# Two-port wafer handling station

**Who and why**
- We are a start-up with a film thickness head for 300 mm wafers. Pilot customers want it running in their cleanrooms, fed from closed pods and not by hand.
- The station opens two pods, moves wafers by robot, aligns them and presents any point of a wafer to the head.

**Volume**
- 40 a year. The first units go straight to users.

**Must fit**
- Pods hold 25 wafers, 0.775 mm thick, at 10 mm pitch, the lowest 44 mm above the pod's datum plane. A full pod weighs 9 kg.
- The datum plane is 900 mm above the floor and the ports are 505 mm apart. The pod door's face lies 165.5 mm from the wafers' centre.
- SEMI E57, E47.1 and E62 for pods, E63 for port mounting, E84 for the overhead hoist.
- 230 V, 16 A, 1,500 W on average. House air and vacuum.

**Limits**
- Installed, with the operator's desk: 1,750 mm wide, 2,800 deep, 2,400 high, 850 kg.
- It must come up in a goods lift 1,300 mm wide and 1,500 deep.

**Loads**
- 1 kg on the wafer carrier, at the wafer's centre.
- 1,000 N from someone stepping on a port's foot.
- 500 N from someone leaning anywhere on the keyboard support.

**Safety and cleanliness**
- A hand in the pod drop zone holds the hoist and stops the ports.
- The emergency stop, or an opened service door, stops the moving parts. No stop drops a pod, pod door or wafer.
- Open wafers stay in filtered air above room pressure.

**Use and service**
- Desk near 900 mm high, adjustable over at least 80 mm.
- A port can be exchanged as a unit on site.

The designer's answer:

## What the pods fix

With the datum plane at 900 mm, wafers lie from 944 to 1,184. A docked wafer's centre is 171.5 in front of the frame. These heights and the 505 pitch place the robot, doors and aligner. At 40 a year nothing pays for tooling, so I use cut, bent, milled and turned pieces around bought drives.

## Layout choices

| Question | Chosen | Alternative and why it loses |
|---|---|---|
| Cabinet | Two welded frames, 680 and 1,270 deep, joined by six M8 bolts | One frame 1,952 deep doesn't enter a 1,500 lift |
| Serving both pods | Fixed column, two 200 links and a driven wrist | A radial arm without a wrist enters 24° askew (atan 252.5/571.5). A track adds a 505 slide and moving trunk cables under open wafers |
| Pod door | Back 50, then down 370 | Up 370 puts its top at 1,622, inside the fan filter unit that starts at 1,440 |
| Aligner | Chuck at 1,260, right of the robot | At pod height its wafer would stand in the arm's way |

The wrist must reach √(252.5² + 221.5²) = 336 from the column's axis to enter a pod; the links give 400. The lift's 370 covers wafer heights from 921 to 1,291, which includes both pods, the aligner and the measuring chuck at 1,013.

The measuring chuck turns and slides from 990 to 1,360 behind the front. The head stands at 1,250, so slide and turn together bring every radius up to 150 under it.

## Opening a pod

Three E57 pins seat the pod. A hook rises through the dock plate and holds it down: 0.65 N m over 13 to 15 mm gives 43 to 50 N. The stage docks it by 70. Two keys unlock its door, and two suction cups hold it.

Lowered, the door's highest part, the mapping sensor, is at 898. That is 18 below the port's opening. The robot's thick hand stops 21 short of the port plate, so only the 3 mm blade goes between wafers. Blade and pads take 3.5 of the 9.2 gap.

## One screw axis, used four times

Both door lifts, the robot lift and the measuring slide use the same 520 mm axis: two size 15 rails, a 16 x 10 ball screw and one carriage. That makes 160 equal axes a year. An air cylinder would be simpler for a door, but slot mapping needs measured height.

| Axis | Needs | Drive gives |
|---|---|---|
| Door lift | about 12 kg, 120 N | 0.32 N m x 2π / 10 mm x 0.9 = 180 N |
| Robot lift | about 20 kg, 200 N | 0.64 N m likewise, 360 N |
| Turn, full reach | A wafer slips at 19 rad/s²: 0.9 kg m² with the rotor needs 17 N m. 1 kg slips at 4.8 rad/s²: 1.4 kg m² needs 7 N m | 0.41 x 50 x 0.75 = 15 N m steady, 48 for short ramps |
| Reach | less inertia than the turn | same drive |
| Wrist, held straight on these ramps | about 1.5 N m with either load | 2 N m |
| Dock | friction and cup lips | 0.4 N m, 4 mm lead, 30%: 190 N at low speed |
| Door keys | about 1 N m each, to be tested | 85 N / 2 x 25 mm = 1.1 N m |

Elbow and wrist turn on back-to-back bearing pairs. About 10 N m over an effective spread of 34 mm loads each by 290 N.

## Pieces and processes

| Family | Material | Process and what it asks |
|---|---|---|
| Frames | 304 square and rectangular tube | Sawn, drilled, welded. Port bushes are faced and drilled afterwards in one set-up, so weld distortion doesn't reach the ports |
| Skins and service doors | 304, 1.5 mm | Laser, brake, polish. 8 mm holes round M5 screws let the skins float 1.5 |
| Partition, bay deck | 5052, 2 mm | Laser; flat |
| Port, door and robot column plates | 6061 | Milled from plate; threads in a jig |
| Arm links | 6061 | Milled from a block, walls 7 |
| Sleeves, housings, caps | 6061 | Turned in two chuckings |
| Pod pins, door pins, keys, shafts | 303 | Turned |
| Blade | 7075, 3 mm | Milled on tape, hard-anodised |
| Port foot's apron | S355, 3 mm | Laser, brake, powder coat |
| Guards | Polycarbonate, 5 mm | Routed |
| Chucks | Acetal | Turned, vacuum grooves milled |

Bought: rails, screws, motors, reducers, bearings, belts, fan filter unit, light curtain, safety relays, supplies, monitor and keyboard.

## Stopping without dropping

The stop button and three door interlocks feed a two-channel relay. The robot brakes on a ramp, and its torque is removed 0.5 s later. Door lifts, docks and slide lose power at once. Vertical axes have power-off brakes; turn, reach and wrist lie level and need none. Latch and key valves are detented, the door's retract valve shuts both lines, and vacuum valves latch. A latch or key caught in mid-stroke therefore still finishes it. The light curtain has its own relay, which holds the hoist and cuts only the ports' motor supply.

## Cables and hoses

Most cables for the front bay leave the electrical panel through a floor-level duct. Robot leads hang in a loop beside the lift, then run through hollow joints, with coils for the twist. Each door's leads hang in a free loop behind the lower cover.

## Build and service

Frames come first, then electrics, measuring stage, aligner, robot, fan filter unit, skins, ports, guards and console. Robot and ports are built on benches. A port rolls up on its own wheels, meets a datum pin that sets the pitch, is levelled by two jack screws (3 mm each way) and takes six M8 screws. It comes off the same way, once its three cables and its air hose are disconnected. For the lift, the cables and hoses that cross the partition are disconnected and the bays part there; ports, guards, console and floor brackets travel separately.

## Check against the brief

| Target | Verdict |
|---|---|
| 1,750 x 2,800 x 2,400 | Met: 1,569 over floor brackets and keyboard, 2,519 over guards and rear hinges, 2,164 over the signal tower |
| 850 kg | 720 kg estimated; to be weighed |
| Lift 1,300 x 1,500 | Met: larger bay about 1,150 x 1,310 |
| Pod height, pitch | Met: 900, 505 |
| 9 kg pod | Strength met: 88 N, 47 mm from the dock carriage's middle, puts 4 N m on two size 15 rail blocks, and catalogues allow each some tens |
| House air and vacuum | Met: an inlet for each at the rear |
| SEMI interfaces | To be tested; the seating sensors' places still need checking against E47.1 |
| 1 kg on the carrier | Strength met: 9.8 N x 190 mm gives 23 MPa at the blade's root, and 7075-T6 yields at about 500. It sags 2 to 3 mm, against 0.3 with a wafer |
| 1,000 N on a foot | Not met yet: a foot whose wheels are set clear of the floor slips, as told below. With the wheels on the floor the apron holds: 103 MPa at mid-span, about 210 if one edge carries nearly all of it, and S355 gives 355 / 210 = 1.7. S235 would leave 1.1, too little to spare under a person |
| 500 N on the keyboard support | Strength met, to be tested before release. The arms hold: a corner load puts 642 N on one, about 100 MPa at its front screw hole, of the 240 at which it yields. It also tips the leg with 180 N m. A clamping knob 55 mm below the outer column's top would see 3.3 kN from that, enough to dent the 3 mm wall. So the outer column ends 195 mm above the knob, and a strip screwed inside it backs the inner column's lower end, 265 mm below that top with the desk fully raised: 180 / 0.265 = 680 N. Half of it near each corner, 12 mm from the side wall, bends some 20 mm of the 3 mm wall: 340 x 12 / 30 = 136 MPa, against a yield of 240 |
| Desk | Met: 885, raised up to 90 in steps of 30 |
| 230 V, 16 A | To be confirmed: 2,400 W from the supplies at about 90% efficiency, plus 180 W for the fan, draws 2,850 W of 3,680, or 3,380 while the motor supply gives its 60 A for 4 s. That takes a power factor of at least 0.92, which the supplies' data must confirm |
| 1,500 W average | To be tested |
| Hoist hold, stops, nothing dropped | Provided for the motors; to be tested. Not met yet for a moving latch or key: valves that halt it without letting go of a pod or its door must be added. Nor is it met for a wafer in a fast turn, which a stop can throw off the blade: how far in and how slowly it must travel has to be worked out before release |
| Filtered air, overpressure | Provided, with a gauge; to be tested |
| Any point under the head | Met |
| Port exchange | Provided; to be tested |

Trade-offs I accept:

- The blade can't swing all round in this bay, so the controller limits the wrist by pose.
- Vacuum holds with about 8 N. At friction 0.2 a wafer stands 14 m/s², but a 1 kg load only 3.6, so heavy loads move slowly. At the turn's full 360°/s even a wafer drawn in to 350 mm needs all its grip to stay on the circle, with none left for braking, so it must travel closer in or slower.
- The robot's stop pegs are replaced after an unbraked crash.
- At the lift's bottom stop the arm clears the column by only 6 mm.

## A port's foot still gives way

With its wheels set clear of the floor, a port's foot slips down in its slots under 1,000 N until they land, and whoever stands on it may fall. I don't accept that: after every levelling the wheels must be let down onto the floor and the runners tightened there, and whether footsteps then disturb the port is to be tested.

The model that follows draws the wheels on the floor, but its slots, which must follow the floor, also let them be set clear. What has to be worked out is a foot that comes down onto the floor by itself, yet still carries the port when it is rolled; the model doesn't have it. That holds up its release, because people put their weight on this part.

design.py (build123d, millimetres) builds the pieces and their assembly, and ends with product, the parts list, where each made piece names the folder of its shop programs. Its other words: bodies: what moves as one, the first standing still; joins: how the copies of a body hold; joints: a tree, each at 0 in the pose drawn; stops: copies that meet at the end of a range; loops: pins that close a linkage; couples: gears, screws, belts and cables; followers: pushed along until they touch; cables: drawn only; order: each copy with the way it comes from, and how far; show: about six seconds of the product at work; carries: the load of its use; yearly: how many are made in a year; spec: the ratings, loads, sizes and flows of such a product; drives: what moves each axis; tools: tool points with their payload. Part 1 of 7:

FILE: design.py
"""Two-port wafer handling station: load ports, transfer robot, aligner and measuring bay."""

import math
from collections import defaultdict
from itertools import cycle

from build123d import *


def grid(us, vs):
    return [(u, v) for u in us for v in vs]


def both(u, about=0):
    return (about - u, about + u)


def polar(r, angle):
    return (r * math.cos(math.radians(angle)), r * math.sin(math.radians(angle)))


def ring(pcd, count, start=0):
    return [polar(pcd / 2, start + 360 * k / count) for k in range(count)]


def row(first, pitch, count):
    return [first + pitch * k for k in range(count)]


def moved(points, du=0, dv=0):
    return [(u + du, v + dv) for u, v in points]


def on_side(side, points):
    return [p for p in points if p[0] * side > 0]


# ---- Threads and fits
PITCH = {2.5: 0.45, 3: 0.5, 4: 0.7, 5: 0.8, 6: 1.0, 8: 1.25, 10: 1.5, 12: 1.75, 16: 2.0}
CLEAR = {2.5: 2.9, 3: 3.4, 4: 4.5, 5: 5.5, 6: 6.6, 8: 9, 10: 11, 12: 13, 16: 17}
CAP_HEAD = {2.5: 4.5, 3: 5.5, 4: 7, 5: 8.5, 6: 10, 8: 13}
LEAD = 0.5  # lead-in chamfer of bores, spigots and shaft ends
SLIP = 0.05  # clearance of a pilot, taken off the spigot
PRESS = 0.02  # interference of a bored seat or a dowel reamer
PANEL_THREAD, PANEL_HOLE = 22, 22.5  # IEC 60947-5-1 panel devices
RIVET_NUTS = {5: (7, 15, 8), 6: (9, 17, 9), 8: (11, 19, 9)}  # long grip, for walls of 3 to 5; thread: hole, length, depth at which the thread begins
NUT_HOLE = {m: size[0] for m, size in RIVET_NUTS.items()}
SEAT = 0.007  # a shaft in a bearing: this much over (k5) where it is pressed, under (g5) where it slides
TIGHT, EASY = [{d: round(d + more, 2) for d in (3, 4, 5, 6)} for more in (-PRESS, PRESS)]  # a dowel's hole in the piece that holds it, and in the one that comes off
LEAD_HOLE, CABLE_SLOT = 7, (240, 36)  # for grommets
VENT = 10  # width of air slots: no finger passes
BEARINGS = {"695": (5, 13, 4, 7.6), "698": (8, 19, 6, 11.5), "6001": (12, 28, 8, 17.1), "6804": (20, 32, 7, 23.8), "6805": (25, 37, 7, 28.8)}
JOINT_BEARING = (20, 42, 12, 27)  # 7004, angular contact

# ---- Cabinet
HALF_W, SILL_Z, TOP_Z = 535, 30, 1908
TUBE, TUBE_WALL, TUBE_R, THICK_TUBE_R = 40, 3, 4, 5
FRONT_POST_W, MULLION_W, PORT_POST_WALL = 80, 100, 4
BUSH_D, BUSH_PROUD = 18, 3  # welded in for the ports' bolts and datum pins
SKIN, SKIN_R = 1.5, 1.5
SKIN_HOLE = 8  # under flanged screws, so that a skin floats 1.5 each way on the welded frame
FRONT_DEPTH, PARTITION_T, REAR_DEPTH = 680, 2, 1270
REAR_Y = FRONT_DEPTH + PARTITION_T
BACK_Y = REAR_Y + REAR_DEPTH
FRONT_MID, REAR_MID = FRONT_DEPTH / 2, REAR_Y + REAR_DEPTH / 2
POST_X = HALF_W - TUBE / 2
FLOOR_Z, FLOOR_T = SILL_Z + TUBE, 6
DECK_Z = FLOOR_Z + FLOOR_T
CONSOLE_RAIL_Z, MID_Z, ALIGNER_RAIL_Z, HEADER_Z = 340, 800, 1110, 1440  # top faces of the rails
SHORT_HOLES, LONG_HOLES, CROSS_HOLES = both(200), (-500, 0, 500), both(200)
BEARER_X = 120
JOIN_Z = (250, 1000, 1795)  # bolts between the bays
PANEL_Z = (25, 1904)
PANEL_SCREW_Z = (95, 700, 1270, 1835)
SEAM, RETURN_X, UPPER_RETURN_X = 3, 489, 450
UPPER_Z = (1437, 1904)
UPPER_SCREWS = grid(both(465), (1465, 1766))
KNOBS = grid(both(407), (1523,))
ROOF_LIP, ROOF_PLAY = 14, 2.5
ROOF_SLOTS = grid(row(-420, 2 * VENT, 43), (225, 455))
ROOF_GLANDS = [*grid(both(300), (85,)), (455, 605)]  # both curtain leads, the gauge's hose
HOIST_AT = (-455, 605)
FOOT_X, CASTER_X = 455, 440
FRONT_FOOT_Y, FRONT_CASTER_Y, REAR_FOOT_Y, REAR_CASTER_Y = both(255, FRONT_MID), both(160, FRONT_MID), both(510, REAR_MID), both(410, REAR_MID)
FLOOR_SLOTS = grid([s * x for s in (-1, 1) for x in row(190, 2 * VENT, 10)], (200, 340, 480)) + grid(row(-80, 2 * VENT, 9), (130,))
ANCHOR_W, ANCHOR_OUT, ANCHOR_T = 86, 622, 6
FOOT_PAD_T, FOOT_SCREWS = 6, grid(both(22), (0,))
HATCH = (both(320), (MID_Z + 5, 1340))  # opening between the bays
DUCT_AT = (0, 110)  # cable way between the bays
PARTITION_HOLES = [(-455, 1360), (-455, 1828), (455, 1828)]
GAUGE_AT, REGULATOR_AT = (790, 1528), (790, 1468)
TOWER_AT, SOUNDER_AT = (470, 1885), (470, 1010)
ISOLATOR_AT, REAR_FAN_AT, PANEL_EARTH = (430, 650), (430, 400), (-450, 120)
INLETS = ((380, 140), (330, 140), (-380, 140), (-330, 140))  # mains, host link, air, vacuum
FAN, FAN_T, FAN_SCREWS = 80, 25, grid(both(35.75), both(35.75))
FFU_W, FFU_D, FFU_H = 980, 596, 280
LAMP_SCREWS, IONISER_SCREWS = both(200), both(300)

# ---- Service doors, on the left and at the rear: x from the hinged edge to the lock, z out of the wall
SERVICE_DOOR, SERVICE_HATCH, SERVICE_DEPTH, SERVICE_LAP = (588, 1272), (860, 552), 16, 20
HINGE_POST, HINGE_INSET, HINGE_SCREWS, HINGE_PIN = 22, 61, both(18), (-4, 22)
LOCK_INSET, LOCK_GRIP, INTERLOCK_INSET, HATCH_EARTH = 45, 12, 50, (70, 0)
SERVICE_DOORS = {
    "robot door": (Plane((-HALF_W - SKIN, FRONT_DEPTH - TUBE / 2 - HINGE_POST, 746), (0, -1, 0), (-1, 0, 0)), SERVICE_DOOR),
    "measuring hatch": (Plane((-HALF_W - SKIN, REAR_Y + TUBE / 2 + HINGE_POST, 1106), (0, 1, 0), (-1, 0, 0)), SERVICE_HATCH),
    "electrics hatch": (Plane((HINGE_POST - POST_X, BACK_Y + SKIN, 446), (1, 0, 0), (0, 1, 0)), SERVICE_HATCH),
}

# ---- Guards and light curtain
GUARD_POST, GUARD_Z, GUARD_RAIL, GUARD_OUT, GUARD_T = (60, 30), (820, 1760), 25, 530, 5
BAR_R = 1.5  # corners of square bar
GUARD_MID = sum(GUARD_Z) / 2
GUARD_X = HALF_W + SKIN + GUARD_POST[0] - GUARD_RAIL / 2
GUARD_BOLT_Z, GUARD_BOLT_SEAT, GUARD_RAIL_SEAT = (*both(400, GUARD_MID), *both(110, GUARD_MID)), 18, 21.5
GUARD_SCREW_Y = row(-450, 200, 3)
CURTAIN_Y, CURTAIN_L, CURTAIN_W, CURTAIN_D, CURTAIN_CAP = -508, 820, 38, 38, 22
CURTAIN_BRACKET = (42, 27)  # length, depth

# ---- Console
COLUMN_Y, OUTER_COLUMN, INNER_COLUMN, INNER_COLUMN_WALL = (1015, 1690), (60, 120), (50, 100), 4
COLUMN_X = HALF_W + SKIN + OUTER_COLUMN[0] / 2
INNER_X = COLUMN_X + 2
COLUMN_PLATE_T, COLUMN_TOP, INNER_BOTTOM, COLUMN_KNOB_Z = 8, 700, 345, 505
COLUMN_STRIP, COLUMN_STRIP_Z = (100, 3.9), (305, 460)  # width, thickness; it backs the inner column's lower end at every height of the desk
COLUMN_TAPS, COLUMN_STEPS = grid((0, 60), both(65)), row(COLUMN_KNOB_Z, -30, 4)
COLUMN_PLATE_Z, CONSOLE_FEET = 22, grid((0,), both(75))  # the feet wind up 10, past the casters, and down 15
DESK_X, DESK_Y, DESK_Z, DESK_T = (538, 692), (745, 1790), (815, 885), 3
TRAY_OUT, TRAY_Y, TRAY_T, TRAY_SCREWS = 930, (725, 1195), 3, grid((790, 960, 1130), (850,))
TRAY_LIP, TRAY_SLOT, TRAY_ARM_T, TRAY_ARM_H, TRAY_ARM_Y = 25, 9.5, 8, (52, 14), both(150, sum(TRAY_Y) / 2)
TRAY_ARM_SCREW_X = (730, 870)
KEYBOARD_AT, KEYBOARD_SCREWS = (825, 950), grid((0,), both(150))
STOP_AT = (578, 850)
RESET_AT = (1260, 850)  # behind the keyboard
MONITOR_POST_AT, MONITOR_YAW, MONITOR_POST, MONITOR_Z = (573, 900), -28, 30, 1220
MONITOR, MONITOR_T, MONITOR_SHIFT = (360, 290), 40, 175
MONITOR_FOOT_SCREWS = grid((0,), both(32))
VESA = grid(both(50), both(50))  # VESA MIS-D 100
HOLDER_Z, HOLDER_T = (1130, 1170), 2

# ---- Load port (y from the SEMI E63 BOLTS plane on the frame's bushes, x from the port's middle)
PORT_PITCH, SEAT_Z = 505, 900
PORT_X = both(PORT_PITCH / 2)
PORT_HALF, PORT_Z, PORT_T = 235, (70, 1435), 15
PORT_BOLT_X, PORT_BOLT_Z = 217.5, (200, 680, 1380)
PORT_RISE, PORT_SLOT_W, PORT_WASHER = 3, 10, (15, 1.6)  # a port is set 3 up or down, and levelled, in its slots
PORT_DATUM_Z, PORT_DATUM_D, PORT_DATUM_DEPTH = 260, 8, 14
JACK_X, JACK_Y, JACK_Z, JACK_BLOCK, JACK_SCREW_L = both(165), TUBE / 2 + BUSH_PROUD, (80, 100), (56, 35), 40
JACK_BLOCK_SCREWS = grid(both(18), (sum(JACK_Z) / 2,))
GASKET_W, GASKET_T = 31, 4
DOOR_Z, WINDOW, DOOR, DOOR_Y = 1072, (200, 176), (200, 180), (1, 11)
LAND, LAND_T = (182, 156), 2.5  # the seal land that the pod's front frame docks against (SEMI E62)
FRAME_Z, FRAME_T = (856, 1304), 20
FRAME_SCREWS = grid(both(150), (876, 1280))
HEADER_POSTS, HEADER_DEPTH = grid(both(170), (1370,)), 20
UPRIGHT, UPRIGHT_X, UPRIGHT_Z, UPRIGHT_WALL = 60, 200, (85, 789), 4
UPRIGHT_Y = -PORT_T - UPRIGHT / 2
UPRIGHT_SCREWS = grid(both(186), (120, 440, 740))
CHEEK_X = (160, 170)
GUSSET_SCREW_Z, CHEEK_SCREW_Z = (700, 765), (150, 290)
COVER_FRONT, COVER_Z, COVER_SCREWS = -200, (160, 735), grid((-135,), (255, 625))
KICK_Y, KICK_Z, KICK_T, KICK_SCREWS = -190, (70, 165), 2, grid((-172,), (105, 145))
BUMPER, BUMPER_AT, BUMPER_SCREWS = (70, 24, 14), (-70, 146), grid(both(22), (0,))
STAGE_HALF, STAGE_FRONT, STAGE_R, STAGE_Z, STAGE_TOP_T = 232, -495, 50, (735, 849), 6
STAGE_REAR = -PORT_T - 1
STAGE_DECK_Z = (789, 799)
STAGE_DECK_SCREWS = grid(both(165), (-440, -270, -100))
STAGE_POSTS = grid(both(200), (-440, -100))
STAGE_FLOOR_POSTS, STAGE_FLOOR_DROP = grid(both(200), (-420, -120)), 50
SKIRT_SCREW_Y = (-400, -60)
BUTTON_Y, BUTTON = -470, (96, 22)
RUNNER_X, RUNNER_Y, RUNNER_Z = (170, 220), (-410, -20), (8, 56, 80)
WHEEL_Y, WHEEL_D, WHEEL_W, AXLE_D = -370, 40, 20, 8
ROLLER_Y, ROLLER_D, TOE_END, TOE_Z = 32, 20, 50, (3, 24)  # under the sill, so that an unbolted port stands 11 degrees of tilt
RUNNER_SCREWS, RUNNER_RISE, RUNNER_SLOT = grid((-170, -110), (52,)), 5, 7.2  # in slots, to follow the floor or clear it
APRON_AT, APRON_TILT, APRON_L, APRON_T, APRON_LIP = (-404, 28), 13, 207, 3, 22
APRON_SCREWS = grid(row(65, 60, 3), (-14,))
PADS, PAD, PAD_H = grid(both(92), (178,)), 44, 6

# ---- Dock stage
DOCK_TRAVEL = 70
POD_FACE = -3  # the pod's door when docked: it presses the cups' lips in by 1 and clears the door pins' flanges
POD_Y = POD_FACE - 165.5 - DOCK_TRAVEL  # facial datum plane of SEMI E57, undocked
POD_PINS = [(-115, POD_Y + 80), (115, POD_Y + 80), (0, POD_Y - 120)]  # SEMI E57 primary pins
SEAT_SWITCHES = moved([(-110, 25), (110, 25), (-40, -110), (70, -40)], 0, POD_Y)  # under the flat of the pod's base, 40 or more from its three grooves
PIN_D, PIN_H, PIN_R, PIN_BLEND, PIN_SHOULDER = 12, 13, 15, 2, (-7.13, 1.54)  # SEMI E57: the crown's and shoulder's radius, and the shoulder's centre from the datum
DOCK_HALF, DOCK_Y, DOCK_Z, DOCK_CEILING = 135, (-385, -135), (858, 898), 890
DOCK_CARRIAGE_Y, DOCK_RAIL_X, DOCK_RAIL_L, DOCK_RAIL_Y = -285, 60, 160, -330
DOCK_RAIL_HOLES = row(20, 120, 2)
RISER, RISER_SCREWS = 50, grid(both(16), both(16, DOCK_CARRIAGE_Y))
DOCK_SCREW_Z, DOCK_MOTOR_Y = 822, -130
DOCK_NUT_SCREWS, DOCK_BRACKET_SCREWS = grid(both(9.5), (0,)), grid(both(24), (DOCK_MOTOR_Y - 5,))
DOCK_BUFFER, DOCK_BUFFERS = 16, [(32, DOCK_CARRIAGE_Y - 38), (32, DOCK_CARRIAGE_Y + 38 + DOCK_TRAVEL)]
DOCK_STOP_PIN, DOCK_BUFFER_H, DOCK_BUFFER_GRIP = 10, 40, 0.2
SWITCH_FACE, SWITCH_H, SWITCH_LUG, SWITCH_LEAD, TARGET_L = 13, 5.5, 3.5, 3, 22  # a target comes over the face 3 before each stop, 0.5 above it
DOCK_TARGET = (-32, DOCK_CARRIAGE_Y)
DOCK_SWITCHES = moved(grid((0,), (SWITCH_LEAD - SWITCH_FACE, DOCK_TRAVEL - SWITCH_LEAD - SWITCH_FACE)), *DOCK_TARGET)
STAGE_CABLE = (70, -60)
LATCH_Z, LATCH_T, LATCH_SHAFT, LATCH_TIP = 874, 8, 5, (32, 16)
LATCH_X, LATCH_D, LATCH_BOSS, LATCH_FACE_SCREWS = (13, 33, 62), 34, (12, 4), ring(29, 3)  # vane actuator size 15: face, end of the body, end of its switch unit
LATCH_BRACKET_X, LATCH_BRACKET_HALF, LATCH_CEILING, LATCH_SCREWS = (5, LATCH_X[0]), 20, 892, grid((10,), both(16))
NEMA17, NEMA17_SCREWS = 42, grid(both(15.5), both(15.5))

# ---- Port door (SEMI E62 keys and pins)
DOOR_LIFT, DOOR_RETRACT = 370, 50
KEY_X, KEY_THROW, KEY_SHAFT, KEY_PIN = both(130), 25, 8, 4
DOOR_PINS = [(-65, DOOR_Z + 115), (65, DOOR_Z - 115)]
DOOR_POSTS, DOOR_COVER_DEPTH, DOOR_COVER_T = grid(both(170), both(150, DOOR_Z)), 50, 1
KEY_SLIDE_AT, KEY_SLIDE_SCREWS, KEY_BAR_SCREWS = (0, DOOR_Z + 30), grid(both(45), both(25)), grid(both(14, -KEY_THROW), (0,))
KEY_BODY, KEY_TABLE_Z, KEY_BAR_T = (60, 31, 26), 32, 3
KEY_HOUSING_D, KEY_HOUSING_L, KEY_FLANGE_D, KEY_FLANGE_Z, KEY_HOUSING_SCREWS = 25, 27, 42, (6, 11), ring(34, 3, 90)
KEY_BAR_Y = (DOOR_Y[1] + KEY_TABLE_Z, DOOR_Y[1] + KEY_TABLE_Z + KEY_BAR_T)
ARM_X, ARM_T, ARM_NECK, ARM_DEPTH, ARM_LEG_H = 10, 20, 17, 40, 38
ARM_SCREWS, ARM_DOWELS = grid((ARM_X,), row(915, 30, 4)), grid((ARM_X,), (930, 990))
BED_SCREWS, BED_X, BED_Y, BED_Z, BED_T = grid((36, 51), both(33)), (-18, 32), (-142, -18), (-45, 55), 10
BED_DOWELS = grid((43.5,), both(33))
DOOR_RAIL_L, DOOR_BLOCK_Y, CYLINDER_HALF, CYLINDER_Y, CYLINDER_SCREWS = 180, both(31, -80), 18, (-100, -18), grid((-90, -28), both(14))
BEAM_X, BEAM_Z, BEAM_SCREWS = -34, (858, 1296), grid((0,), both(10))
MAPPER_SCREWS = grid(both(22), (6,))
DOOR_AXIS_AT = (-88, 175)
BOARD, BOARD_T, BOARD_AT, BOARD_HOLES = (100, 140), 1.6, (95, 450), grid(both(45), both(65))
SOCKETS = {"logic": (-24, -60), "supply": (0, -60), "lift": (24, -60), "ends": (42, -35), "beam": (42, 10), "door": (42, 35),
           "host": (-42, -20), "valves": (-42, 18), "dock": (-22, 60), "stage": (14, 60)}
VALVES_AT, PORT_CABLE = (95, 620), (95, 325)
DOOR_LOOP_Z = 380  # the door's leads hang in a free loop, which sinks by half the door's travel and stays inside the lower cover

# ---- Ball screw axis: x across, y along from the fixed support, z up from the plate
AXIS_L, AXIS_RAIL_X, AXIS_SCREW_Z, AXIS_LEAD = 520, 50, 25, 10
AXIS_RAIL_HOLES = row(20, 120, 5)  # every second hole of the rail
RAIL, BLOCK, BLOCK_Z, BLOCK_SCREWS = 15, (34, 61), 28, grid(both(13), both(13))  # size 15 profile rail
DATUM_PINS = grid((-AXIS_RAIL_X - RAIL / 2 - 2,), (50, 470))  # the master rail is set against them
AXIS_BLOCK_Y = both(33)
AXIS_BLOCKS = grid(both(AXIS_RAIL_X), AXIS_BLOCK_Y)
CARRIAGE, CARRIAGE_Z, CARRIAGE_TAPS = (70, 64), 58, grid(both(22), both(22))
CARRIAGE_DOWELS, CARRIAGE_EDGE = grid(both(26), (0,)), 4
NUT_T, BUFFER_T, NUT_SCREWS = 10, 6, grid(both(20), both(9, AXIS_SCREW_Z))
AXIS_LOW = BUFFER_T + NUT_T + CARRIAGE[1]
AXIS_HIGH = AXIS_L - BUFFER_T - CARRIAGE[1]
SUPPORT_H, SUPPORT_SCREWS = 46, grid(both(23), (-12.5, AXIS_L + 10))
SERVO, SERVO_PILOT, SERVO_Y, SERVO_SCREWS = 60, 50, -25, ring(70, 4, 45)
BRACKET_T, AXIS_PULLEY_Y = 10, -36
SIDE_MOTOR, COLUMN_MOTOR, BELT_SLOT = (169.6, 36), (105, 72), 11.5  # with belts of 460 and 350; the brackets slide to tension them
SIDE_BRACKET_FEET, COLUMN_BRACKET_FEET = both(37, SIDE_MOTOR[0]), (68, 86)
AXIS_TARGET = (-24, 0)
AXIS_SWITCHES = grid(AXIS_TARGET[:1], (AXIS_LOW + SWITCH_LEAD - SWITCH_FACE, AXIS_HIGH - SWITCH_LEAD - SWITCH_FACE))
BELT_T, BELT_W, PULLEY_H = 1.2, 9, 22
AXIS_PULLEY, SMALL_PULLEY, LARGE_PULLEY = (24, 37.05), (25, 38.65), (50, 78.44)  # HTD 5M: teeth, outside diameter

# ---- Transfer robot
ROBOT_Y, ROBOT_LIFT, ROBOT_SHOULDER = 400, 100, 120
LINK, BLADE_REACH = 200, 350
ROBOT_BASE, ROBOT_BASE_T, ROBOT_FEET = 170, 12, grid(both(150), both(150, 30))
ROBOT_JACKS = grid(both(125), both(150, 30))  # they level the robot to the ports
ROBOT_Z = DECK_Z + ROBOT_BASE_T
COLUMN_D, COLUMN_SHIFT, COLUMN_H, COLUMN_CAP_T = 312, 30, 604, 12
SADDLE_BACK, SADDLE_Z, SADDLE_GAP = 70, (-30, 46), 58
SPINE_Y = SADDLE_BACK + CARRIAGE_Z
SPINE_HALF, SPINE_T, SPINE_SCREWS, LIFT_AXIS_Z = 98, 12, grid((-80, 0, 80), (SPINE_Y + 6,)), 62
RIB_X, RIB_T, RIB_FRONT, RIB_WAIST = 80, 12, -85, 18
RIB_FEET, RIB_HEADS = grid(both(RIB_X), (-72, -15)) + [(-RIB_X, 60)], grid(both(RIB_X), (35, 90))
RIB_SCREWS = grid(both(RIB_X), row(210, 90, 5)) + [(-RIB_X, 80)]
BASE_FAN_AT = (0, -20)
BASE_LEDGE, CONNECTOR_AT, CONNECTOR, CONNECTOR_SCREWS = -220, (-190, 105), (22, 47, 40), grid((0,), both(56))
BATTERY_AT, BATTERY = (-192, -25), (44, 62, 24)
LOOP_GUIDE_X, LOOP_GUIDE_Y, LOOP_GUIDE_H, LOOP_GUIDE_SCREWS = (-139, -121), (-34, 14), 340, grid((-128,), (-22, 2))
LIFT_TUBE_D, LIFT_TUBE_WALL, LIFT_TUBE_L, SPIGOT_H = 130, 3, 447, 16
DRIVE_D, DRIVE_FLANGE_D, DRIVE_FLANGE = 72, 114, (-8, 2)
DRIVE_PCD, REDUCER_PCD, OUTPUT_PCD, TUBE_PCD = 103, 82, 58, 31
DRIVE_SCREWS, REDUCER_SCREWS, OUTPUT_SCREWS, CAP_SCREWS = ring(DRIVE_PCD, 4, 45), ring(REDUCER_PCD, 6), ring(OUTPUT_PCD, 6), ring(66, 8, 22.5)
REDUCER_CLOCK, DIAMOND_D, DIAMOND_SHANK, DIAMOND_HEAD, DIAMOND_LAND = 30, 3, 6, 4, 0.8
DRIVE_DOWEL, REDUCER_DOWEL, OUTPUT_DOWEL, TUBE_DOWEL = ring(DRIVE_PCD, 1, 90), ring(REDUCER_PCD, 1, REDUCER_CLOCK), ring(OUTPUT_PCD, 1, 30), ring(TUBE_PCD, 1)
REACH_STOPS, ARM_PEG, DRUM_PEG, PEG_L = [polar(DRIVE_PCD / 2, angle) for angle in both(73, 90)], ring(DRIVE_PCD, 1, 180), ring(DRIVE_PCD, 1, 220), 20
PEG_FLATS, PEG_THREAD, PEG_STUD = 10, 6, 8
STOP_RING_D, STOP_RING_Z, STOP_RING_PIN = 118, (7, 15), ring(DRIVE_PCD, 1)
REDUCER_D, REDUCER_H, OUTPUT_D, OUTPUT_Z, REDUCER_RATIO = 90, 25, 70, 38, 50
STATOR_D, STATOR_Z, ROTOR_BORE = 60, (-41, -19), 30
SEAL_D, SEAL_T = 32, 4
DRIVE_END, CAP_END, COVER_END = -52, -58, -76
ENCODER_SCREWS, TUBE_SCREWS, DRIVE_LEADS = grid(both(24), (0,)), ring(TUBE_PCD, 4, 45), (0, -25)
DRUM_D, DRUM_WALL, DRUM_L, DRUM_FOOT_T, DRUM_HEAD_T = 90, 3, 321, 8, 15
UPPER_ARM_R, FOREARM_R, LINK_WALL = (62, 44), (44, 52), 7
LINK_Z, LINK_FLOOR, LID_T, LINK_STEP = (-2, 46), 5, 2, 70
POST_PCD, SLEEVE_PCD, SLEEVE_D, SLEEVE_LOW = 38, 52, 62, 36
POST_SCREWS, POST_DOWEL, SLEEVE_SCREWS, SLEEVE_DOWEL = ring(POST_PCD, 4, 45), ring(POST_PCD, 1), ring(SLEEVE_PCD, 4, 45), ring(SLEEVE_PCD, 1)
TEETH_Z, ARM_BELT_W, ARM_BELT_T, TUBE_D, STUB_D, STUB_Z = (15, 32), 15, 1.7, 20, 18, (8, 31)
IDLER_BACK, IDLER_Y, IDLER_SLIDE = 60, 12.5, 9  # from the small pulley, inside a belt of 590; the slide takes up 589.6 to 590.9
IDLER_SEAT, LINK_LANE = 1.5, 16  # the seat of the idler's sunk screw; the cables' lane
POST_PILOT, POST_BORE = 20, 12
MAZE_GAP, COLLAR_D, COLLAR_Z, SKIRT_D, SKIRT_SET_Z = 0.75, 67, (44.5, 60), 72, 64.5  # the labyrinths of elbow and wrist
WRIST_D, WRIST_H, WRIST_OUT_D, WRIST_OUT_Z = 76, 44, 40, 56
WRIST_PCD, HAND_PCD = 69, 28
WRIST_SCREWS, WRIST_DOWEL, HAND_SCREWS, HAND_DOWEL = ring(WRIST_PCD, 4, 45), ring(WRIST_PCD, 1), ring(HAND_PCD, 4, 45), ring(HAND_PCD, 1)
HAND_T, BLADE_T, FOIL_T, CLAMP_T = 10, 3, 0.5, 7
CLAMP_X, CLAMP_SCREWS, VACUUM_X = (120, 160), grid((129, 151), both(20)), 140
BLADE_DOWELS, SWIVEL_H = grid((VACUUM_X,), both(20)), 14
CORD, CORD_SQUEEZED = 1.5, 1.2  # of the O-rings
BLADE_PADS, PAD_T = [(270, 0), (425, -52), (425, 52)], 0.5
WAFER_D, WAFER_T = 300, 0.775  # SEMI M1

# ---- Spindle unit of the aligner and the measuring stage
UNIT_X, UNIT_HALF, UNIT_WALL, UNIT_PLATE_T = (-122, 58), 60, 4, 8
UNIT_POSTS, UNIT_DECK_Z, UNIT_LID_Z, UNIT_LID_T = grid((-108, 45), both(47)), 83, 111, 3
UNIT_LID_POSTS = [(-108, 0), (34, -48), (34, 48)]
UNIT_MOTOR_X, UNIT_CABLE_Z, QUILL_SCREWS, CHUCK_Z = -84.2, 24, ring(47, 4, 45), 140
QUILL_PILOT, UNION_THREAD, STEPPER_SLIDE = 34, 6, 4  # the motor slides to tension its belt of 370
FINE_PULLEYS = (9.68, 101.35)  # GT2, 16 and 160 teeth
CHUCK_GROOVES, GROOVE_W, GROOVE_DEPTH = (20, 35, 50), 3.2, 0.5
ALIGNER_AT, SHELF_T = (375, 430), 10  # its wafer waits above all that the arm sweeps while it serves the pods
EDGE_SENSOR_Y, EDGE_SENSOR_SCREWS = 175, grid(both(12), (0,))

# ---- Measuring bay and electrics
TABLE_RAIL_Y, TABLE_HALF, TABLE_Y, TABLE_T = (900, 1500), 235, (870, 1530), 15
TABLE_HOLE, TABLE_WASHER, TABLE_JACK_X = 11, (20, 2), both(220)
STAGE_AXIS_Y, BRIDGE_Y, BRIDGE_X, BRIDGE_H, BRIDGE_T = 1440, 1250, both(195), 300, 15
BRIDGE_POST_D, SENSOR_SCREWS, TABLE_CABLE = 40, grid(both(36), (0,)), (130, 1400)
BAY_DECK_T, BAY_DECK_HOLES, RISER_SLOTS = 2, both(400), grid(both(462), (1770,))
BAY_DECK_SLOTS = grid([s * x for s in (-1, 1) for x in row(290, 3 * VENT, 6)], (1060, 1340))
RACK_HALF, RACK_T, RACK_FOOT = 420, 4, 38
RACK_Y = TABLE_RAIL_Y[1] + TUBE / 2
EARTH_STUDS = [(410, FRONT_MID), (410, RACK_Y + 100)]  # one in each bay's floor
RACK_SCREW_X, RACK_SLOTS = both(350), [(0, 113), (0, 720)]
RACK_UNITS = {  # middle (x, z), size (width, height, depth)
    "Mains filter": ((340, 230), (70, 110, 50)),
    "Circuit breaker": ((340, 420), (54, 90, 70)),
    "Contactor": ((340, 600), (54, 90, 90)),
    "Safety relay": ((240, 600), (45, 100, 110)),
    "Curtain relay": ((180, 600), (45, 100, 110)),
    "Port contactor": ((-385, 600), (54, 90, 90)),
    "Motor contactor": ((-75, 450), (45, 90, 100)),
    "Motor fuses": ((-385, 440), (54, 90, 70)),
    "Logic fuses": ((-130, 360), (90, 44, 70)),
    "Motor supply": ((-130, 225), (110, 126, 150)),
    "Drive supply": ((220, 400), (86, 126, 128)),
    "Logic supply": ((220, 220), (86, 126, 128)),
    "Robot drives": ((40, 260), (180, 200, 140)),
    "Stage drives": ((40, 560), (180, 160, 90)),
    "Computer": ((-220, 540), (240, 260, 100)),
    "Air panel": ((-310, 230), (200, 140, 70)),
}


# ======================================================================================
# Features. Each works on the part being built. Across x the sketch's axes are (y, z),
# across y they are (x, z), across z they are (x, y).
# ======================================================================================
CUT = Mode.SUBTRACT
AXES = {"x": Vector(1, 0, 0), "y": Vector(0, 1, 0), "z": Vector(0, 0, 1)}


def across(axis, at):
    return {"x": Plane.YZ.offset(at), "y": Plane.XZ.offset(-at), "z": Plane.XY.offset(at)}[axis]


def spot(axis, at, point):
    u, v = point
    return {"x": (at, u, v), "y": (u, at, v), "z": (u, v, at)}[axis]


def outline(corners):
    """A face from corners (u, v) or (u, v, radius)."""
    with BuildSketch() as sketch:
        Polygon(*[c[:2] for c in corners], align=None)
        for c in corners:
            if len(c) > 2 and c[2]:
                fillet(sketch.vertices().sort_by_distance((*c[:2], 0))[0], c[2])
    return sketch.sketch


def raise_from(axis, span, sketch, mode=Mode.ADD):
    extrude(across(axis, min(span)) * sketch, amount=abs(span[1] - span[0]), dir=AXES[axis], mode=mode)


def pad(axis, span, corners, mode=Mode.ADD):
    raise_from(axis, span, outline(corners), mode)


def block(xs, ys, zs, r=0, axis="z", mode=Mode.ADD):
    span, us, vs = {"x": (xs, ys, zs), "y": (ys, xs, zs), "z": (zs, xs, ys)}[axis]
    pad(axis, span, [(us[0], vs[0], r), (us[1], vs[0], r), (us[1], vs[1], r), (us[0], vs[1], r)], mode)


def rods(axis, points, d, span, mode=Mode.ADD):
    with BuildSketch() as sketch:
        with Locations(*points):
            Circle(d / 2)
    raise_from(axis, span, sketch.sketch, mode)


def holes(axis, points, d, span):
    rods(axis, points, d, span, CUT)


def slots(axis, points, length, width, span, turn=0, mode=CUT):
    with BuildSketch() as sketch:
        with Locations(*points):
            SlotOverall(length, width, rotation=turn)
    raise_from(axis, span, sketch.sketch, mode)


def hexagon(across_flats, span, mode=Mode.ADD):
    with BuildSketch() as sketch:
        RegularPolygon(across_flats / 2, 6, major_radius=False)
    raise_from("z", span, sketch.sketch, mode)


def taps(axis, points, m, face, depth):
    """Blind tapped holes; the core hole goes three pitches deeper. depth is signed."""
    holes(axis, points, m, (face, face + depth))
    holes(axis, points, round(m - PITCH[m], 1), (face, face + depth + math.copysign(3 * PITCH[m], depth)))


def cones(axis, points, d, face, depth):
    """90 degree mouths, d across at the face. depth is signed."""
    into = AXES[axis] * math.copysign(1, depth)
    with Locations(*[Plane(spot(axis, face, p), z_dir=into) for p in points]):
        Cone(d / 2, d / 2 - abs(depth), abs(depth), align=(Align.CENTER, Align.CENTER, Align.MIN), mode=CUT)


def countersinks(axis, points, m, span):
    """Holes for ISO 10642 screws, their heads at the first face of span."""
    holes(axis, points, CLEAR[m], span)
    cones(axis, points, 2.24 * m, span[0], math.copysign((2.24 * m - CLEAR[m]) / 2, span[1] - span[0]))


def counterbores(axis, points, m, span, seat):
    holes(axis, points, CLEAR[m], span)
    holes(axis, points, CAP_HEAD[m] + 1, (span[0], seat))


def bores(axis, points, d, span):
    """Fitting bores, with a lead-in at the first face of span."""
    holes(axis, points, d, span)
    cones(axis, points, d + 2 * LEAD, span[0], math.copysign(LEAD, span[1] - span[0]))


def turned(profile, mode=Mode.ADD):
    """A body round z from corners (diameter, z) or (diameter, z, chamfer)."""
    with BuildSketch() as sketch:
        Polygon(*[(c[0] / 2, c[1]) for c in profile], align=None)
        for c in profile:
            if len(c) > 2:
                chamfer(sketch.vertices().sort_by_distance((c[0] / 2, c[1], 0))[0], c[2])
    revolve(Plane.XZ * sketch.sketch, Axis.Z, mode=mode)


def box_tube(axis, span, size, wall):
    r = TUBE_R if wall == TUBE_WALL else THICK_TUBE_R
    with BuildSketch() as sketch:
        RectangleRounded(*size, r)
        RectangleRounded(size[0] - 2 * wall, size[1] - 2 * wall, r - wall, mode=CUT)
    raise_from(axis, span, sketch.sketch)


def folded(axis, span, line, t, r):
    """Sheet of thickness t to the left of a line with square corners, bent at inside radius r."""
    points = [Vector(*p) for p in line]
    runs = [(b - a).normalized() for a, b in zip(points, points[1:])]
    lefts = [Vector(-run.Y, run.X) * t for run in runs]
    near, far = [line[0]], [tuple(points[0] + lefts[0])[:2]]
    for k in range(1, len(runs)):
        turns_left = runs[k - 1].cross(runs[k]).Z > 0
        near.append((*line[k], r + t if turns_left else r))
        far.append((*tuple(points[k] + lefts[k - 1] + lefts[k])[:2], r if turns_left else r + t))
    pad(axis, span, [*near, line[-1], tuple(points[-1] + lefts[-1])[:2], *reversed(far)])


def pan(xs, ys, top, depth, t, sides="wesn"):
    """A tray, open downward, to its outside sizes; flanges on the sides named west, east, south, north."""
    low, bend = top - depth, 2 * t
    flat_x = (xs[0] + bend * ("w" in sides), xs[1] - bend * ("e" in sides))
    flat_y = (ys[0] + bend * ("s" in sides), ys[1] - bend * ("n" in sides))
    for axis, span, ends, (first, last) in (("y", flat_y, xs, "we"), ("x", flat_x, ys, "sn")):
        line = [(ends[1], low)] * (last in sides) + [(ends[1], top), (ends[0], top)] + [(ends[0], low)] * (first in sides)
        folded(axis, span, line, t, t)


def wrap(circles, grow=0):
    """The outline of a band round circles (x, y, radius), listed anticlockwise."""
    pairs = list(zip(circles, circles[1:] + circles[:1]))
    normals = [math.degrees(math.atan2(b[1] - a[1], b[0] - a[0]) - math.acos((a[2] - b[2]) / math.dist(a[:2], b[:2]))) for a, b in pairs]
    rim = lambda circle, angle: moved([polar(circle[2] + grow, angle)], *circle[:2])[0]
    with BuildSketch() as sketch:
        with BuildLine():
            for (a, b), arrives, leaves in zip(pairs, normals[-1:] + normals, normals):
                sweep = (leaves - arrives) % 360
                ThreePointArc(rim(a, arrives), rim(a, arrives + sweep / 2), rim(a, leaves))
                Line(rim(a, leaves), rim(b, leaves))
        make_face()
    return sketch.sketch


def tangent_outline(radii, distance, grow=0):
    """Two circles, the second at distance along x, and their common tangents."""
    return wrap([(0, 0, radii[0]), (distance, 0, radii[1])], grow)


def flats(across_flats, span):
    """Two spanner flats, looking along x."""
    for side in (-1, 1):
        block((side * across_flats / 2, side * across_flats * 2), both(across_flats * 2), span, mode=CUT)


# ======================================================================================
# The list of pieces
# ======================================================================================
PIECES = {}
STAINLESS, FREE_STAINLESS, ALLOY, SHEET_ALLOY = "stainless steel 304", "stainless steel 303", "aluminium 6061-T6", "aluminium 5052-H32"
POLISHED, BRUSHED, ANODISED, DYED, BLACK = "polished stainless steel", "stainless steel", "aluminium", "#1c1c1e anodised aluminium", "#1c1c1e paint"


def made(name, material, finish, folder=None, **more):
    PIECES[name] = {"folder": folder or name.lower().replace(" ", "_"), "material": material, "finish": finish, **more}


def bought(name, what, finish=None, grams=None, **more):
    PIECES[name] = {"bought": what, **({"finish": finish} if finish else {}), **({"grams": grams} if grams else {}), **more}


def threads(axis, points, m, span, male=False, pitch=None):
    return [{"male": male, "d": m, "pitch": pitch or PITCH[m], "from": spot(axis, span[0], p), "to": spot(axis, span[1], p)} for p in points]


MIDDLE = [(0, 0)]


# ======================================================================================
# ======================================================================================
HALF_TUBE = TUBE / 2
OUTER_WALL = (HALF_TUBE - TUBE_WALL - 1, HALF_TUBE)
FRONT_POST_X = HALF_W - FRONT_POST_W / 2
FRONT_EDGE_Z = [z for z in PANEL_SCREW_Z if not GUARD_Z[0] < z < GUARD_Z[1]]
for name in ("Front post right", "Front post left", "Mullion", "Bay post", "Hinge post", "Rear post", "Rear hinge post", "Front rail", "Cross rail",
             "Table rail", "Short rail", "Long rail", "Console rail", "Bolt bush", "Datum bush", "Front floor", "Rear floor", "Anchor bracket"):
    made(name, STAINLESS, BRUSHED)
for name in ("Front side panel right", "Front side panel left", "Rear side panel right", "Rear side panel left", "Rear panel",
             "Upper panel", "Front roof", "Rear roof", "Service door", "Service hatch"):
    made(name, STAINLESS, POLISHED)
made("Partition", SHEET_ALLOY, ANODISED)
made("Bay deck", SHEET_ALLOY, ANODISED)
made("Electrical panel", SHEET_ALLOY, "aluminium")  # left bare, so that its screws earth it


def make_front_post_right():
    front_wall = (-HALF_TUBE, PORT_POST_WALL + 1 - HALF_TUBE)
    side_wall = (FRONT_POST_W / 2 - PORT_POST_WALL - 1, FRONT_POST_W / 2)
    with BuildPart() as part:
        box_tube("z", (SILL_Z, TOP_Z), (FRONT_POST_W, TUBE), PORT_POST_WALL)
        holes("y", grid((PORT_X[1] + PORT_BOLT_X - FRONT_POST_X,), PORT_BOLT_Z), BUSH_D, both(HALF_TUBE))
        holes("y", [(x - FRONT_POST_X, z) for x, z in UPPER_SCREWS if x > 0], NUT_HOLE[5], front_wall)
        holes("x", grid((0,), FRONT_EDGE_Z), NUT_HOLE[5], side_wall)
        holes("x", grid((GUARD_POST[1] / 2 - HALF_TUBE,), GUARD_BOLT_Z), NUT_HOLE[8], side_wall)
    return part.part


def mirrored(shape):
    with BuildPart() as part:
        add(mirror(shape, Plane.YZ, mode=Mode.PRIVATE))
    return part.part


def make_front_post_left():
    return mirrored(make_front_post_right())


def make_mullion():
    with BuildPart() as part:
        box_tube("z", (FLOOR_Z, HEADER_Z - TUBE), (MULLION_W, TUBE), PORT_POST_WALL)
        holes("y", grid(both(PORT_X[1] - PORT_BOLT_X), (*PORT_BOLT_Z, PORT_DATUM_Z)), BUSH_D, both(HALF_TUBE))
    return part.part


def make_bolt_bush():
    """Welded in blank and overlong. All bushes are then faced to one plane, drilled and tapped or reamed in one set-up of the frame."""
    with BuildPart() as part:
        rods("z", MIDDLE, BUSH_D, (-TUBE, BUSH_PROUD))
        taps("z", MIDDLE, 8, BUSH_PROUD, -18)
    return part.part


def make_datum_bush():
    with BuildPart() as part:
        rods("z", MIDDLE, BUSH_D, (-TUBE, BUSH_PROUD))
        bores("z", MIDDLE, PORT_DATUM_D - PRESS, (BUSH_PROUD, BUSH_PROUD - PORT_DATUM_DEPTH))
    return part.part


def hinge_places(size):
    return both(size[1] / 2 - HINGE_INSET)


def hinge_screws(size, x):
    return grid((x,), [y + s for y in hinge_places(size) for s in HINGE_SCREWS])


def hinge_heights(*doors):
    """Where the screws of these doors' hinges go into their post."""
    return sorted({plane.origin.Z + y for plane, size in map(SERVICE_DOORS.get, doors) for _, y in hinge_screws(size, 0)})


def make_bay_post(hinges=()):
    with BuildPart() as part:
        box_tube("z", (SILL_Z, TOP_Z), (TUBE, TUBE), TUBE_WALL)
        holes("x", grid((0,), (*PANEL_SCREW_Z, *hinges)), NUT_HOLE[5], OUTER_WALL)
        holes("y", grid((0,), JOIN_Z), CLEAR[8], both(HALF_TUBE))
    return part.part


def make_hinge_post():
    return make_bay_post(hinge_heights("robot door", "measuring hatch"))


def make_rear_post(hinges=()):
    with BuildPart() as part:
        box_tube("z", (SILL_Z, TOP_Z), (TUBE, TUBE), TUBE_WALL)
        holes("x", grid((0,), (*PANEL_SCREW_Z, *hinges)), NUT_HOLE[5], OUTER_WALL)
        holes("y", grid((0,), PANEL_SCREW_Z), NUT_HOLE[5], OUTER_WALL)
    return part.part


def make_rear_hinge_post():
    return make_rear_post(hinge_heights("electrics hatch"))


def frame_rail(length, top_holes, side_holes=(), side_m=5):
    """A rail along x. Its holes take rivet nuts where one is needed, and vent it for welding."""
    with BuildPart() as part:
        box_tube("x", both(length / 2), (TUBE, TUBE), TUBE_WALL)
        holes("z", grid(top_holes, (0,)), NUT_HOLE[5], OUTER_WALL)
        if side_holes:
            holes("y", grid(side_holes, (0,)), NUT_HOLE[side_m], OUTER_WALL)
    return part.part


def make_front_rail():
    return frame_rail(2 * (HALF_W - FRONT_POST_W), CROSS_HOLES, IONISER_SCREWS)


def make_cross_rail():
    return frame_rail(2 * (HALF_W - TUBE), CROSS_HOLES, LAMP_SCREWS)


def make_table_rail():
    return frame_rail(2 * (HALF_W - TUBE), CROSS_HOLES + BAY_DECK_HOLES, RACK_SCREW_X)


def make_short_rail():
    return frame_rail(FRONT_DEPTH - 2 * TUBE, SHORT_HOLES)


def make_long_rail():
    return frame_rail(REAR_DEPTH - 2 * TUBE, LONG_HOLES)


def make_console_rail():
    return frame_rail(REAR_DEPTH - 2 * TUBE, LONG_HOLES, [REAR_MID - y for y in COLUMN_Y], 6)


FRONT_RAIL_SCREWS = grid(both(POST_X), [FRONT_MID + y for y in SHORT_HOLES])
REAR_RAIL_SCREWS = grid(both(POST_X), [REAR_MID + y for y in LONG_HOLES])
RACK_FEET = grid(RACK_SCREW_X, (RACK_Y + RACK_FOOT - 12,))


def make_front_floor():
    thick = (FLOOR_Z, DECK_Z)
    with BuildPart() as part:
        block(both(HALF_W - 3), (TUBE + 2, FRONT_DEPTH - TUBE - 2), thick, 3)
        slots("z", FLOOR_SLOTS, 110, VENT, thick, 90)
        slots("z", grid(row(-30, 2 * VENT, 4), (ROBOT_Y + BASE_FAN_AT[1],)), FAN - 4, VENT, thick, 90)
        holes("z", moved(ROBOT_FEET, 0, ROBOT_Y), 6, thick)
        holes("z", grid(both(FOOT_X), FRONT_FOOT_Y), CLEAR[16], thick)
        holes("z", grid(both(CASTER_X), FRONT_CASTER_Y), CLEAR[12], thick)
    return part.part


def make_rear_floor():
    thick = (FLOOR_Z, DECK_Z)
    with BuildPart() as part:
        block(both(HALF_W - 3), (REAR_Y + TUBE + 2, BACK_Y - TUBE - 2), thick, 3)
        slots("z", grid(row(-375, 3 * VENT, 26), (1060, 1340)), 220, VENT, thick, 90)
        holes("z", RACK_FEET, 5, thick)
        holes("z", grid(both(FOOT_X), REAR_FOOT_Y), CLEAR[16], thick)
        holes("z", grid(both(CASTER_X), REAR_CASTER_Y), CLEAR[12], thick)
    return part.part


def make_anchor_bracket():
    """From the axis of the foot that stands on it. It rises with that foot, so the machine rolls and levels; the floor's anchor goes in last."""
    out, w, thick = ANCHOR_OUT - FOOT_X, ANCHOR_W / 2, (0, ANCHOR_T)
    half = [(-32, 32, 20), (35, 32, 20), (55, w, 20), (out, w, 4)]
    with BuildPart() as part:
        pad("z", thick, half + [(x, -y, r) for x, y, r in reversed(half)])
        holes("z", FOOT_SCREWS, 5, thick)
        holes("z", [(out - 35, 0)], 14, thick)
    return part.part


def make_partition():
    thick = (FRONT_DEPTH, REAR_Y)
    with BuildPart() as part:
        block(both(HALF_W), thick, (SILL_Z, TOP_Z), 3, "y")
        block(HATCH[0], thick, HATCH[1], 30, "y", CUT)
        slots("y", [DUCT_AT], *CABLE_SLOT, thick)
        holes("y", PARTITION_HOLES, PANEL_HOLE, thick)
        holes("y", grid(both(POST_X), JOIN_Z), CLEAR[8], thick)
    return part.part


BAY_DECK_Z = (MID_Z, MID_Z + BAY_DECK_T)
BAY_DECK_SCREWS = grid(BAY_DECK_HOLES, TABLE_RAIL_Y) + grid(CROSS_HOLES, both(REAR_DEPTH / 2 - HALF_TUBE, REAR_MID))


def make_bay_deck():
    """Shuts the electrics off from the wafer. The fan filter unit's air comes through the partition and leaves downward by the slots."""
    with BuildPart() as part:
        block(both(HALF_W - TUBE - 2), (REAR_Y + 2, BACK_Y - 2), BAY_DECK_Z, 3)
        block(both(TABLE_HALF + 2), (TABLE_Y[0] - 2, TABLE_Y[1] + 2), BAY_DECK_Z, 10, mode=CUT)
        slots("z", BAY_DECK_SLOTS, 220, VENT, BAY_DECK_Z, 90)
        slots("z", RISER_SLOTS, *CABLE_SLOT, BAY_DECK_Z, 90)
        holes("z", BAY_DECK_SCREWS, SKIN_HOLE, BAY_DECK_Z)
    return part.part


def interlock_place(size):
    return (size[0] - INTERLOCK_INSET, INTERLOCK_INSET - size[1] / 2)


def service_opening(door):
    """In a skin: the opening, with one corner left for the interlock switch, and the holes for the hinges."""
    plane, size = SERVICE_DOORS[door]
    x, y, corner = size[0] - SERVICE_LAP, size[1] / 2 - SERVICE_LAP, 2 * INTERLOCK_INSET
    with BuildSketch() as sketch:
        add(outline([(SERVICE_LAP, -y, 15), (x - corner, -y, 15), (x, corner - y, 15), (x, y, 15), (SERVICE_LAP, y, 15)]))
        with Locations(interlock_place(size)):
            Circle(PANEL_HOLE / 2)
        with Locations(*hinge_screws(size, -HINGE_POST)):
            Circle(SKIN_HOLE / 2)
    extrude(plane * sketch.sketch, amount=SKIN, dir=-plane.z_dir, mode=CUT)


def service_pan(size):
    face = (SERVICE_DEPTH - SKIN, SERVICE_DEPTH)
    with BuildPart() as part:
        pan((0, size[0]), both(size[1] / 2), SERVICE_DEPTH, SERVICE_DEPTH, SKIN)
        holes("z", hinge_screws(size, HINGE_POST) + [interlock_place(size)], CLEAR[5], face)
        holes("z", [(size[0] - LOCK_INSET, 0)], PANEL_HOLE, face)
    return part.part


def make_service_door():
    return service_pan(SERVICE_DOOR)


def make_service_hatch():
    return service_pan(SERVICE_HATCH)


SIDE_SKIN = (HALF_W, HALF_W + SKIN)
FRONT_SIDE_SCREWS = grid((HALF_TUBE,), FRONT_EDGE_Z) + grid((FRONT_DEPTH - HALF_TUBE,), PANEL_SCREW_Z)
REAR_SIDE_SCREWS = grid((REAR_Y + HALF_TUBE, BACK_Y - HALF_TUBE), PANEL_SCREW_Z)
COLUMN_BOLT_Z = (SILL_Z + HALF_TUBE, CONSOLE_RAIL_Z - HALF_TUBE)
CONSOLE_CABLE = (1120, 845)


def make_front_side_panel_right():
    with BuildPart() as part:
        folded("z", PANEL_Z, [(UPPER_RETURN_X, -SKIN), (SIDE_SKIN[1], -SKIN), (SIDE_SKIN[1], FRONT_DEPTH - SEAM)], SKIN, SKIN_R)
        block((0, RETURN_X), (-SKIN, 0), (0, UPPER_Z[0]), mode=CUT)
        holes("x", FRONT_SIDE_SCREWS, SKIN_HOLE, SIDE_SKIN)
        holes("x", grid((GUARD_POST[1] / 2,), GUARD_BOLT_Z), CLEAR[10], SIDE_SKIN)
        holes("y", [p for p in UPPER_SCREWS if p[0] > 0], SKIN_HOLE, (-SKIN, 0))
    return part.part


def make_front_side_panel_left():
    with BuildPart() as part:
        add(mirrored(make_front_side_panel_right()))
        service_opening("robot door")
    return part.part

def rear_side_panel(thick):
    block(thick, (REAR_Y + SEAM, BACK_Y), PANEL_Z, 2, "x")
    holes("x", REAR_SIDE_SCREWS, SKIN_HOLE, thick)


def make_rear_side_panel_right():
    with BuildPart() as part:
        rear_side_panel(SIDE_SKIN)
        holes("x", [GAUGE_AT, REGULATOR_AT, CONSOLE_CABLE], PANEL_HOLE, SIDE_SKIN)
        holes("x", grid(COLUMN_Y, COLUMN_BOLT_Z), CLEAR[8], SIDE_SKIN)
    return part.part


def make_rear_side_panel_left():
    with BuildPart() as part:
        rear_side_panel([-x for x in SIDE_SKIN])
        service_opening("measuring hatch")
    return part.part


def make_rear_panel():
    thick = (BACK_Y, BACK_Y + SKIN)
    with BuildPart() as part:
        block(both(HALF_W), thick, PANEL_Z, 2, "y")
        holes("y", grid(both(POST_X), PANEL_SCREW_Z), SKIN_HOLE, thick)
        service_opening("electrics hatch")
        holes("y", [ISOLATOR_AT, *INLETS], PANEL_HOLE, thick)
        holes("y", moved(FAN_SCREWS, *REAR_FAN_AT), CLEAR[4], thick)
        slots("y", moved(grid((0,), row(-27, 9, 7)), *REAR_FAN_AT), 60, 5, thick)
    return part.part


def make_upper_panel():
    thick = (-2 * SKIN, -SKIN)
    with BuildPart() as part:
        block(both(HALF_W - 2), thick, UPPER_Z, 3, "y")
        holes("y", UPPER_SCREWS, SKIN_HOLE, thick)
        holes("y", KNOBS, CLEAR[5], thick)
    return part.part


ROOF_HALF, ROOF_Z = HALF_W + 2 * SKIN + ROOF_PLAY, (TOP_Z, TOP_Z + SKIN)


def make_front_roof():
    with BuildPart() as part:
        pan(both(ROOF_HALF), (-3 * SKIN - ROOF_PLAY, FRONT_DEPTH), ROOF_Z[1], ROOF_LIP, SKIN, "wes")
        slots("z", ROOF_SLOTS, 190, VENT, ROOF_Z, 90)
        holes("z", FRONT_RAIL_SCREWS, SKIN_HOLE, ROOF_Z)
        holes("z", [*ROOF_GLANDS, HOIST_AT], PANEL_HOLE, ROOF_Z)
    return part.part


def make_rear_roof():
    with BuildPart() as part:
        pan(both(ROOF_HALF), (REAR_Y, BACK_Y + 2 * SKIN + ROOF_PLAY), ROOF_Z[1], ROOF_LIP, SKIN, "wen")
        holes("z", REAR_RAIL_SCREWS, SKIN_HOLE, ROOF_Z)
        holes("z", [TOWER_AT, SOUNDER_AT], PANEL_HOLE, ROOF_Z)
    return part.part


def ears(size):
    """The two mounting holes of a boxed unit, about its middle."""
    return grid((0,), both(size[1] / 2 + 8))


def make_electrical_panel():
    thick = (RACK_Y, RACK_Y + RACK_T)
    with BuildPart() as part:
        folded("x", both(RACK_HALF), [(RACK_Y, MID_Z - 3), (RACK_Y, DECK_Z), (RACK_Y + RACK_FOOT, DECK_Z)], RACK_T, 6)
        holes("z", RACK_FEET, CLEAR[5], (DECK_Z, DECK_Z + RACK_T))
        holes("y", grid(RACK_SCREW_X, (MID_Z - HALF_TUBE,)), CLEAR[5], thick)
        holes("y", [p for at, size in RACK_UNITS.values() for p in moved(ears(size), *at)], 4, thick)
        slots("y", RACK_SLOTS, *CABLE_SLOT, thick)
    return part.part


# ---- Bought for the cabinet
PANEL_STUD = threads("z", MIDDLE, PANEL_THREAD, (0, -12), True, 1.5)
bought("Levelling foot", "levelling foot M16, swivel pad 60 with two fixing holes", "stainless steel", 320, threads=threads("z", MIDDLE, 16, (22, 105), True))
WELD_NUTS = {12: (19, 9.5), 16: (24, 13)}  # DIN 928: side, height
for name, m, grams in (("Caster nut", 12, 17), ("Foot nut", 16, 36)):
    bought(name, f"square weld nut M{m}, stainless", "stainless steel", grams, threads=threads("z", MIDDLE, m, (0, WELD_NUTS[m][1])))
bought("Caster", "swivel caster 50, stem M12", "stainless steel", 380, threads=threads("z", MIDDLE, 12, (0, 18), True))
bought("Fan filter unit", "fan filter unit 980 x 596, ULPA U16, 230 V 180 W EC fan with pressure controller", ANODISED, 30000)
bought("Ioniser", "ioniser bar 640, 24 V 6 W", "light grey plastic", 800)
bought("Lamp", "LED bar lamp 440, 24 V 8 W", "white plastic", 300)
bought("Fan", "fan 80 x 25, 24 V 2 W", "black plastic", 90, threads=threads("z", FAN_SCREWS, 4, (0, FAN_T)))
bought("Panel knob", "knob 18 with M5 bush", "black plastic", 6, threads=threads("z", MIDDLE, 5, (0, 11)))
bought("Panel nut", "panel nut M22 x 1.5", "black plastic", 4, threads=threads("z", MIDDLE, PANEL_THREAD, (0, 6), pitch=1.5))
bought("Gland", "cable gland M22 x 1.5", "black plastic", 14, threads=PANEL_STUD)
bought("Grommet", "rubber grommet for hole 22.5, bore 16", "black rubber", 2, material="rubber")
bought("Lead grommet", "rubber grommet for hole 7, bore 5", "black rubber", 0.2, material="rubber")
bought("Lead sleeve", "rubber sleeve grommet for hole 7, bore 5, 8 long", "black rubber", 0.3, material="rubber")
bought("Cap sleeve", "rubber sleeve grommet for hole 7, bore 5, 12 long", "black rubber", 0.4, material="rubber")
bought("Slot grommet", "rubber grommet strip for slot 240 x 36", "black rubber", 12, material="rubber")
STUD_FLANGE, LOCK_WASHER_T, LUG_T, LUG_L, LUG_BARREL = 1.5, 0.6, 0.8, 16, 5
bought("Earth stud", "stainless earthing weld stud M5 x 12, flange 12", "stainless steel", 3, threads=threads("z", MIDDLE, 5, (STUD_FLANGE, STUD_FLANGE + 12), True))
bought("Earth lock washer", "serrated lock washer DIN 6798 A5.3", "stainless steel", 0.3)
bought("Earth lug", "ring terminal M5 for 2.5 mm2", "tin", 1)
bought("Pressure gauge", "differential pressure gauge 50, 0 to 25 Pa", "chrome", 120, threads=PANEL_STUD)
bought("Regulator", "air regulator, panel mount, 0 to 7 bar", "black plastic", 110, threads=PANEL_STUD)
bought("Isolator", "lockable mains isolator 230 V 16 A, two poles", "red plastic", 130, threads=PANEL_STUD)
bought("Sounder", "amber flashing sounder 24 V 2 W", "#b87410 plastic", 180, threads=PANEL_STUD)
bought("Hoist socket", "panel socket for the overhead hoist's interlock (SEMI E84), 24 V", "black plastic", 20, threads=PANEL_STUD)
HINGE, LOCK = "screw-on door hinge 60 with a stop at 90 degrees", "quarter-turn lock M22 for a square key, with friction ring"
bought("Post leaf", HINGE, "black paint", 95)
bought("Door leaf", HINGE, "black paint", 70, threads=threads("z", grid((HINGE_POST,), HINGE_SCREWS), 5, (SERVICE_DEPTH, SERVICE_DEPTH + 8)))
LOCK_CAM_Z = (-SERVICE_DEPTH - SKIN - 3, -SERVICE_DEPTH - SKIN)
bought("Door lock", LOCK, "chrome", 45, threads=PANEL_STUD)
bought("Lock insert", LOCK, "chrome", 20, threads=threads("z", MIDDLE, 5, (LOCK_CAM_Z[0], LOCK_CAM_Z[0] + 12)))
bought("Lock cam", "flat cam for a quarter-turn lock, square 8", "zinc steel", 18)
bought("Interlock", "coded two-channel safety sensor M22, range 8, 24 V", "yellow plastic", 30, threads=PANEL_STUD)
bought("Interlock tag", "coded actuator 28 with M5 bush", "yellow plastic", 6, threads=threads("z", MIDDLE, 5, (0, 8)))
TOWER = "signal tower 60, three tiers, 24 V 3 W"
bought("Tower base", TOWER, "#26282a plastic", 160, threads=PANEL_STUD)
bought("Tower green", TOWER, "#1f6a48 plastic", 60)
bought("Tower amber", TOWER, "#e0701c plastic", 60)
bought("Tower red", TOWER, "#c8202c plastic", 60)
bought("Tower cap", TOWER, "#26282a plastic", 50)
TOWER_D, TOWER_BASE, TOWER_TIER = 64, 42, 50
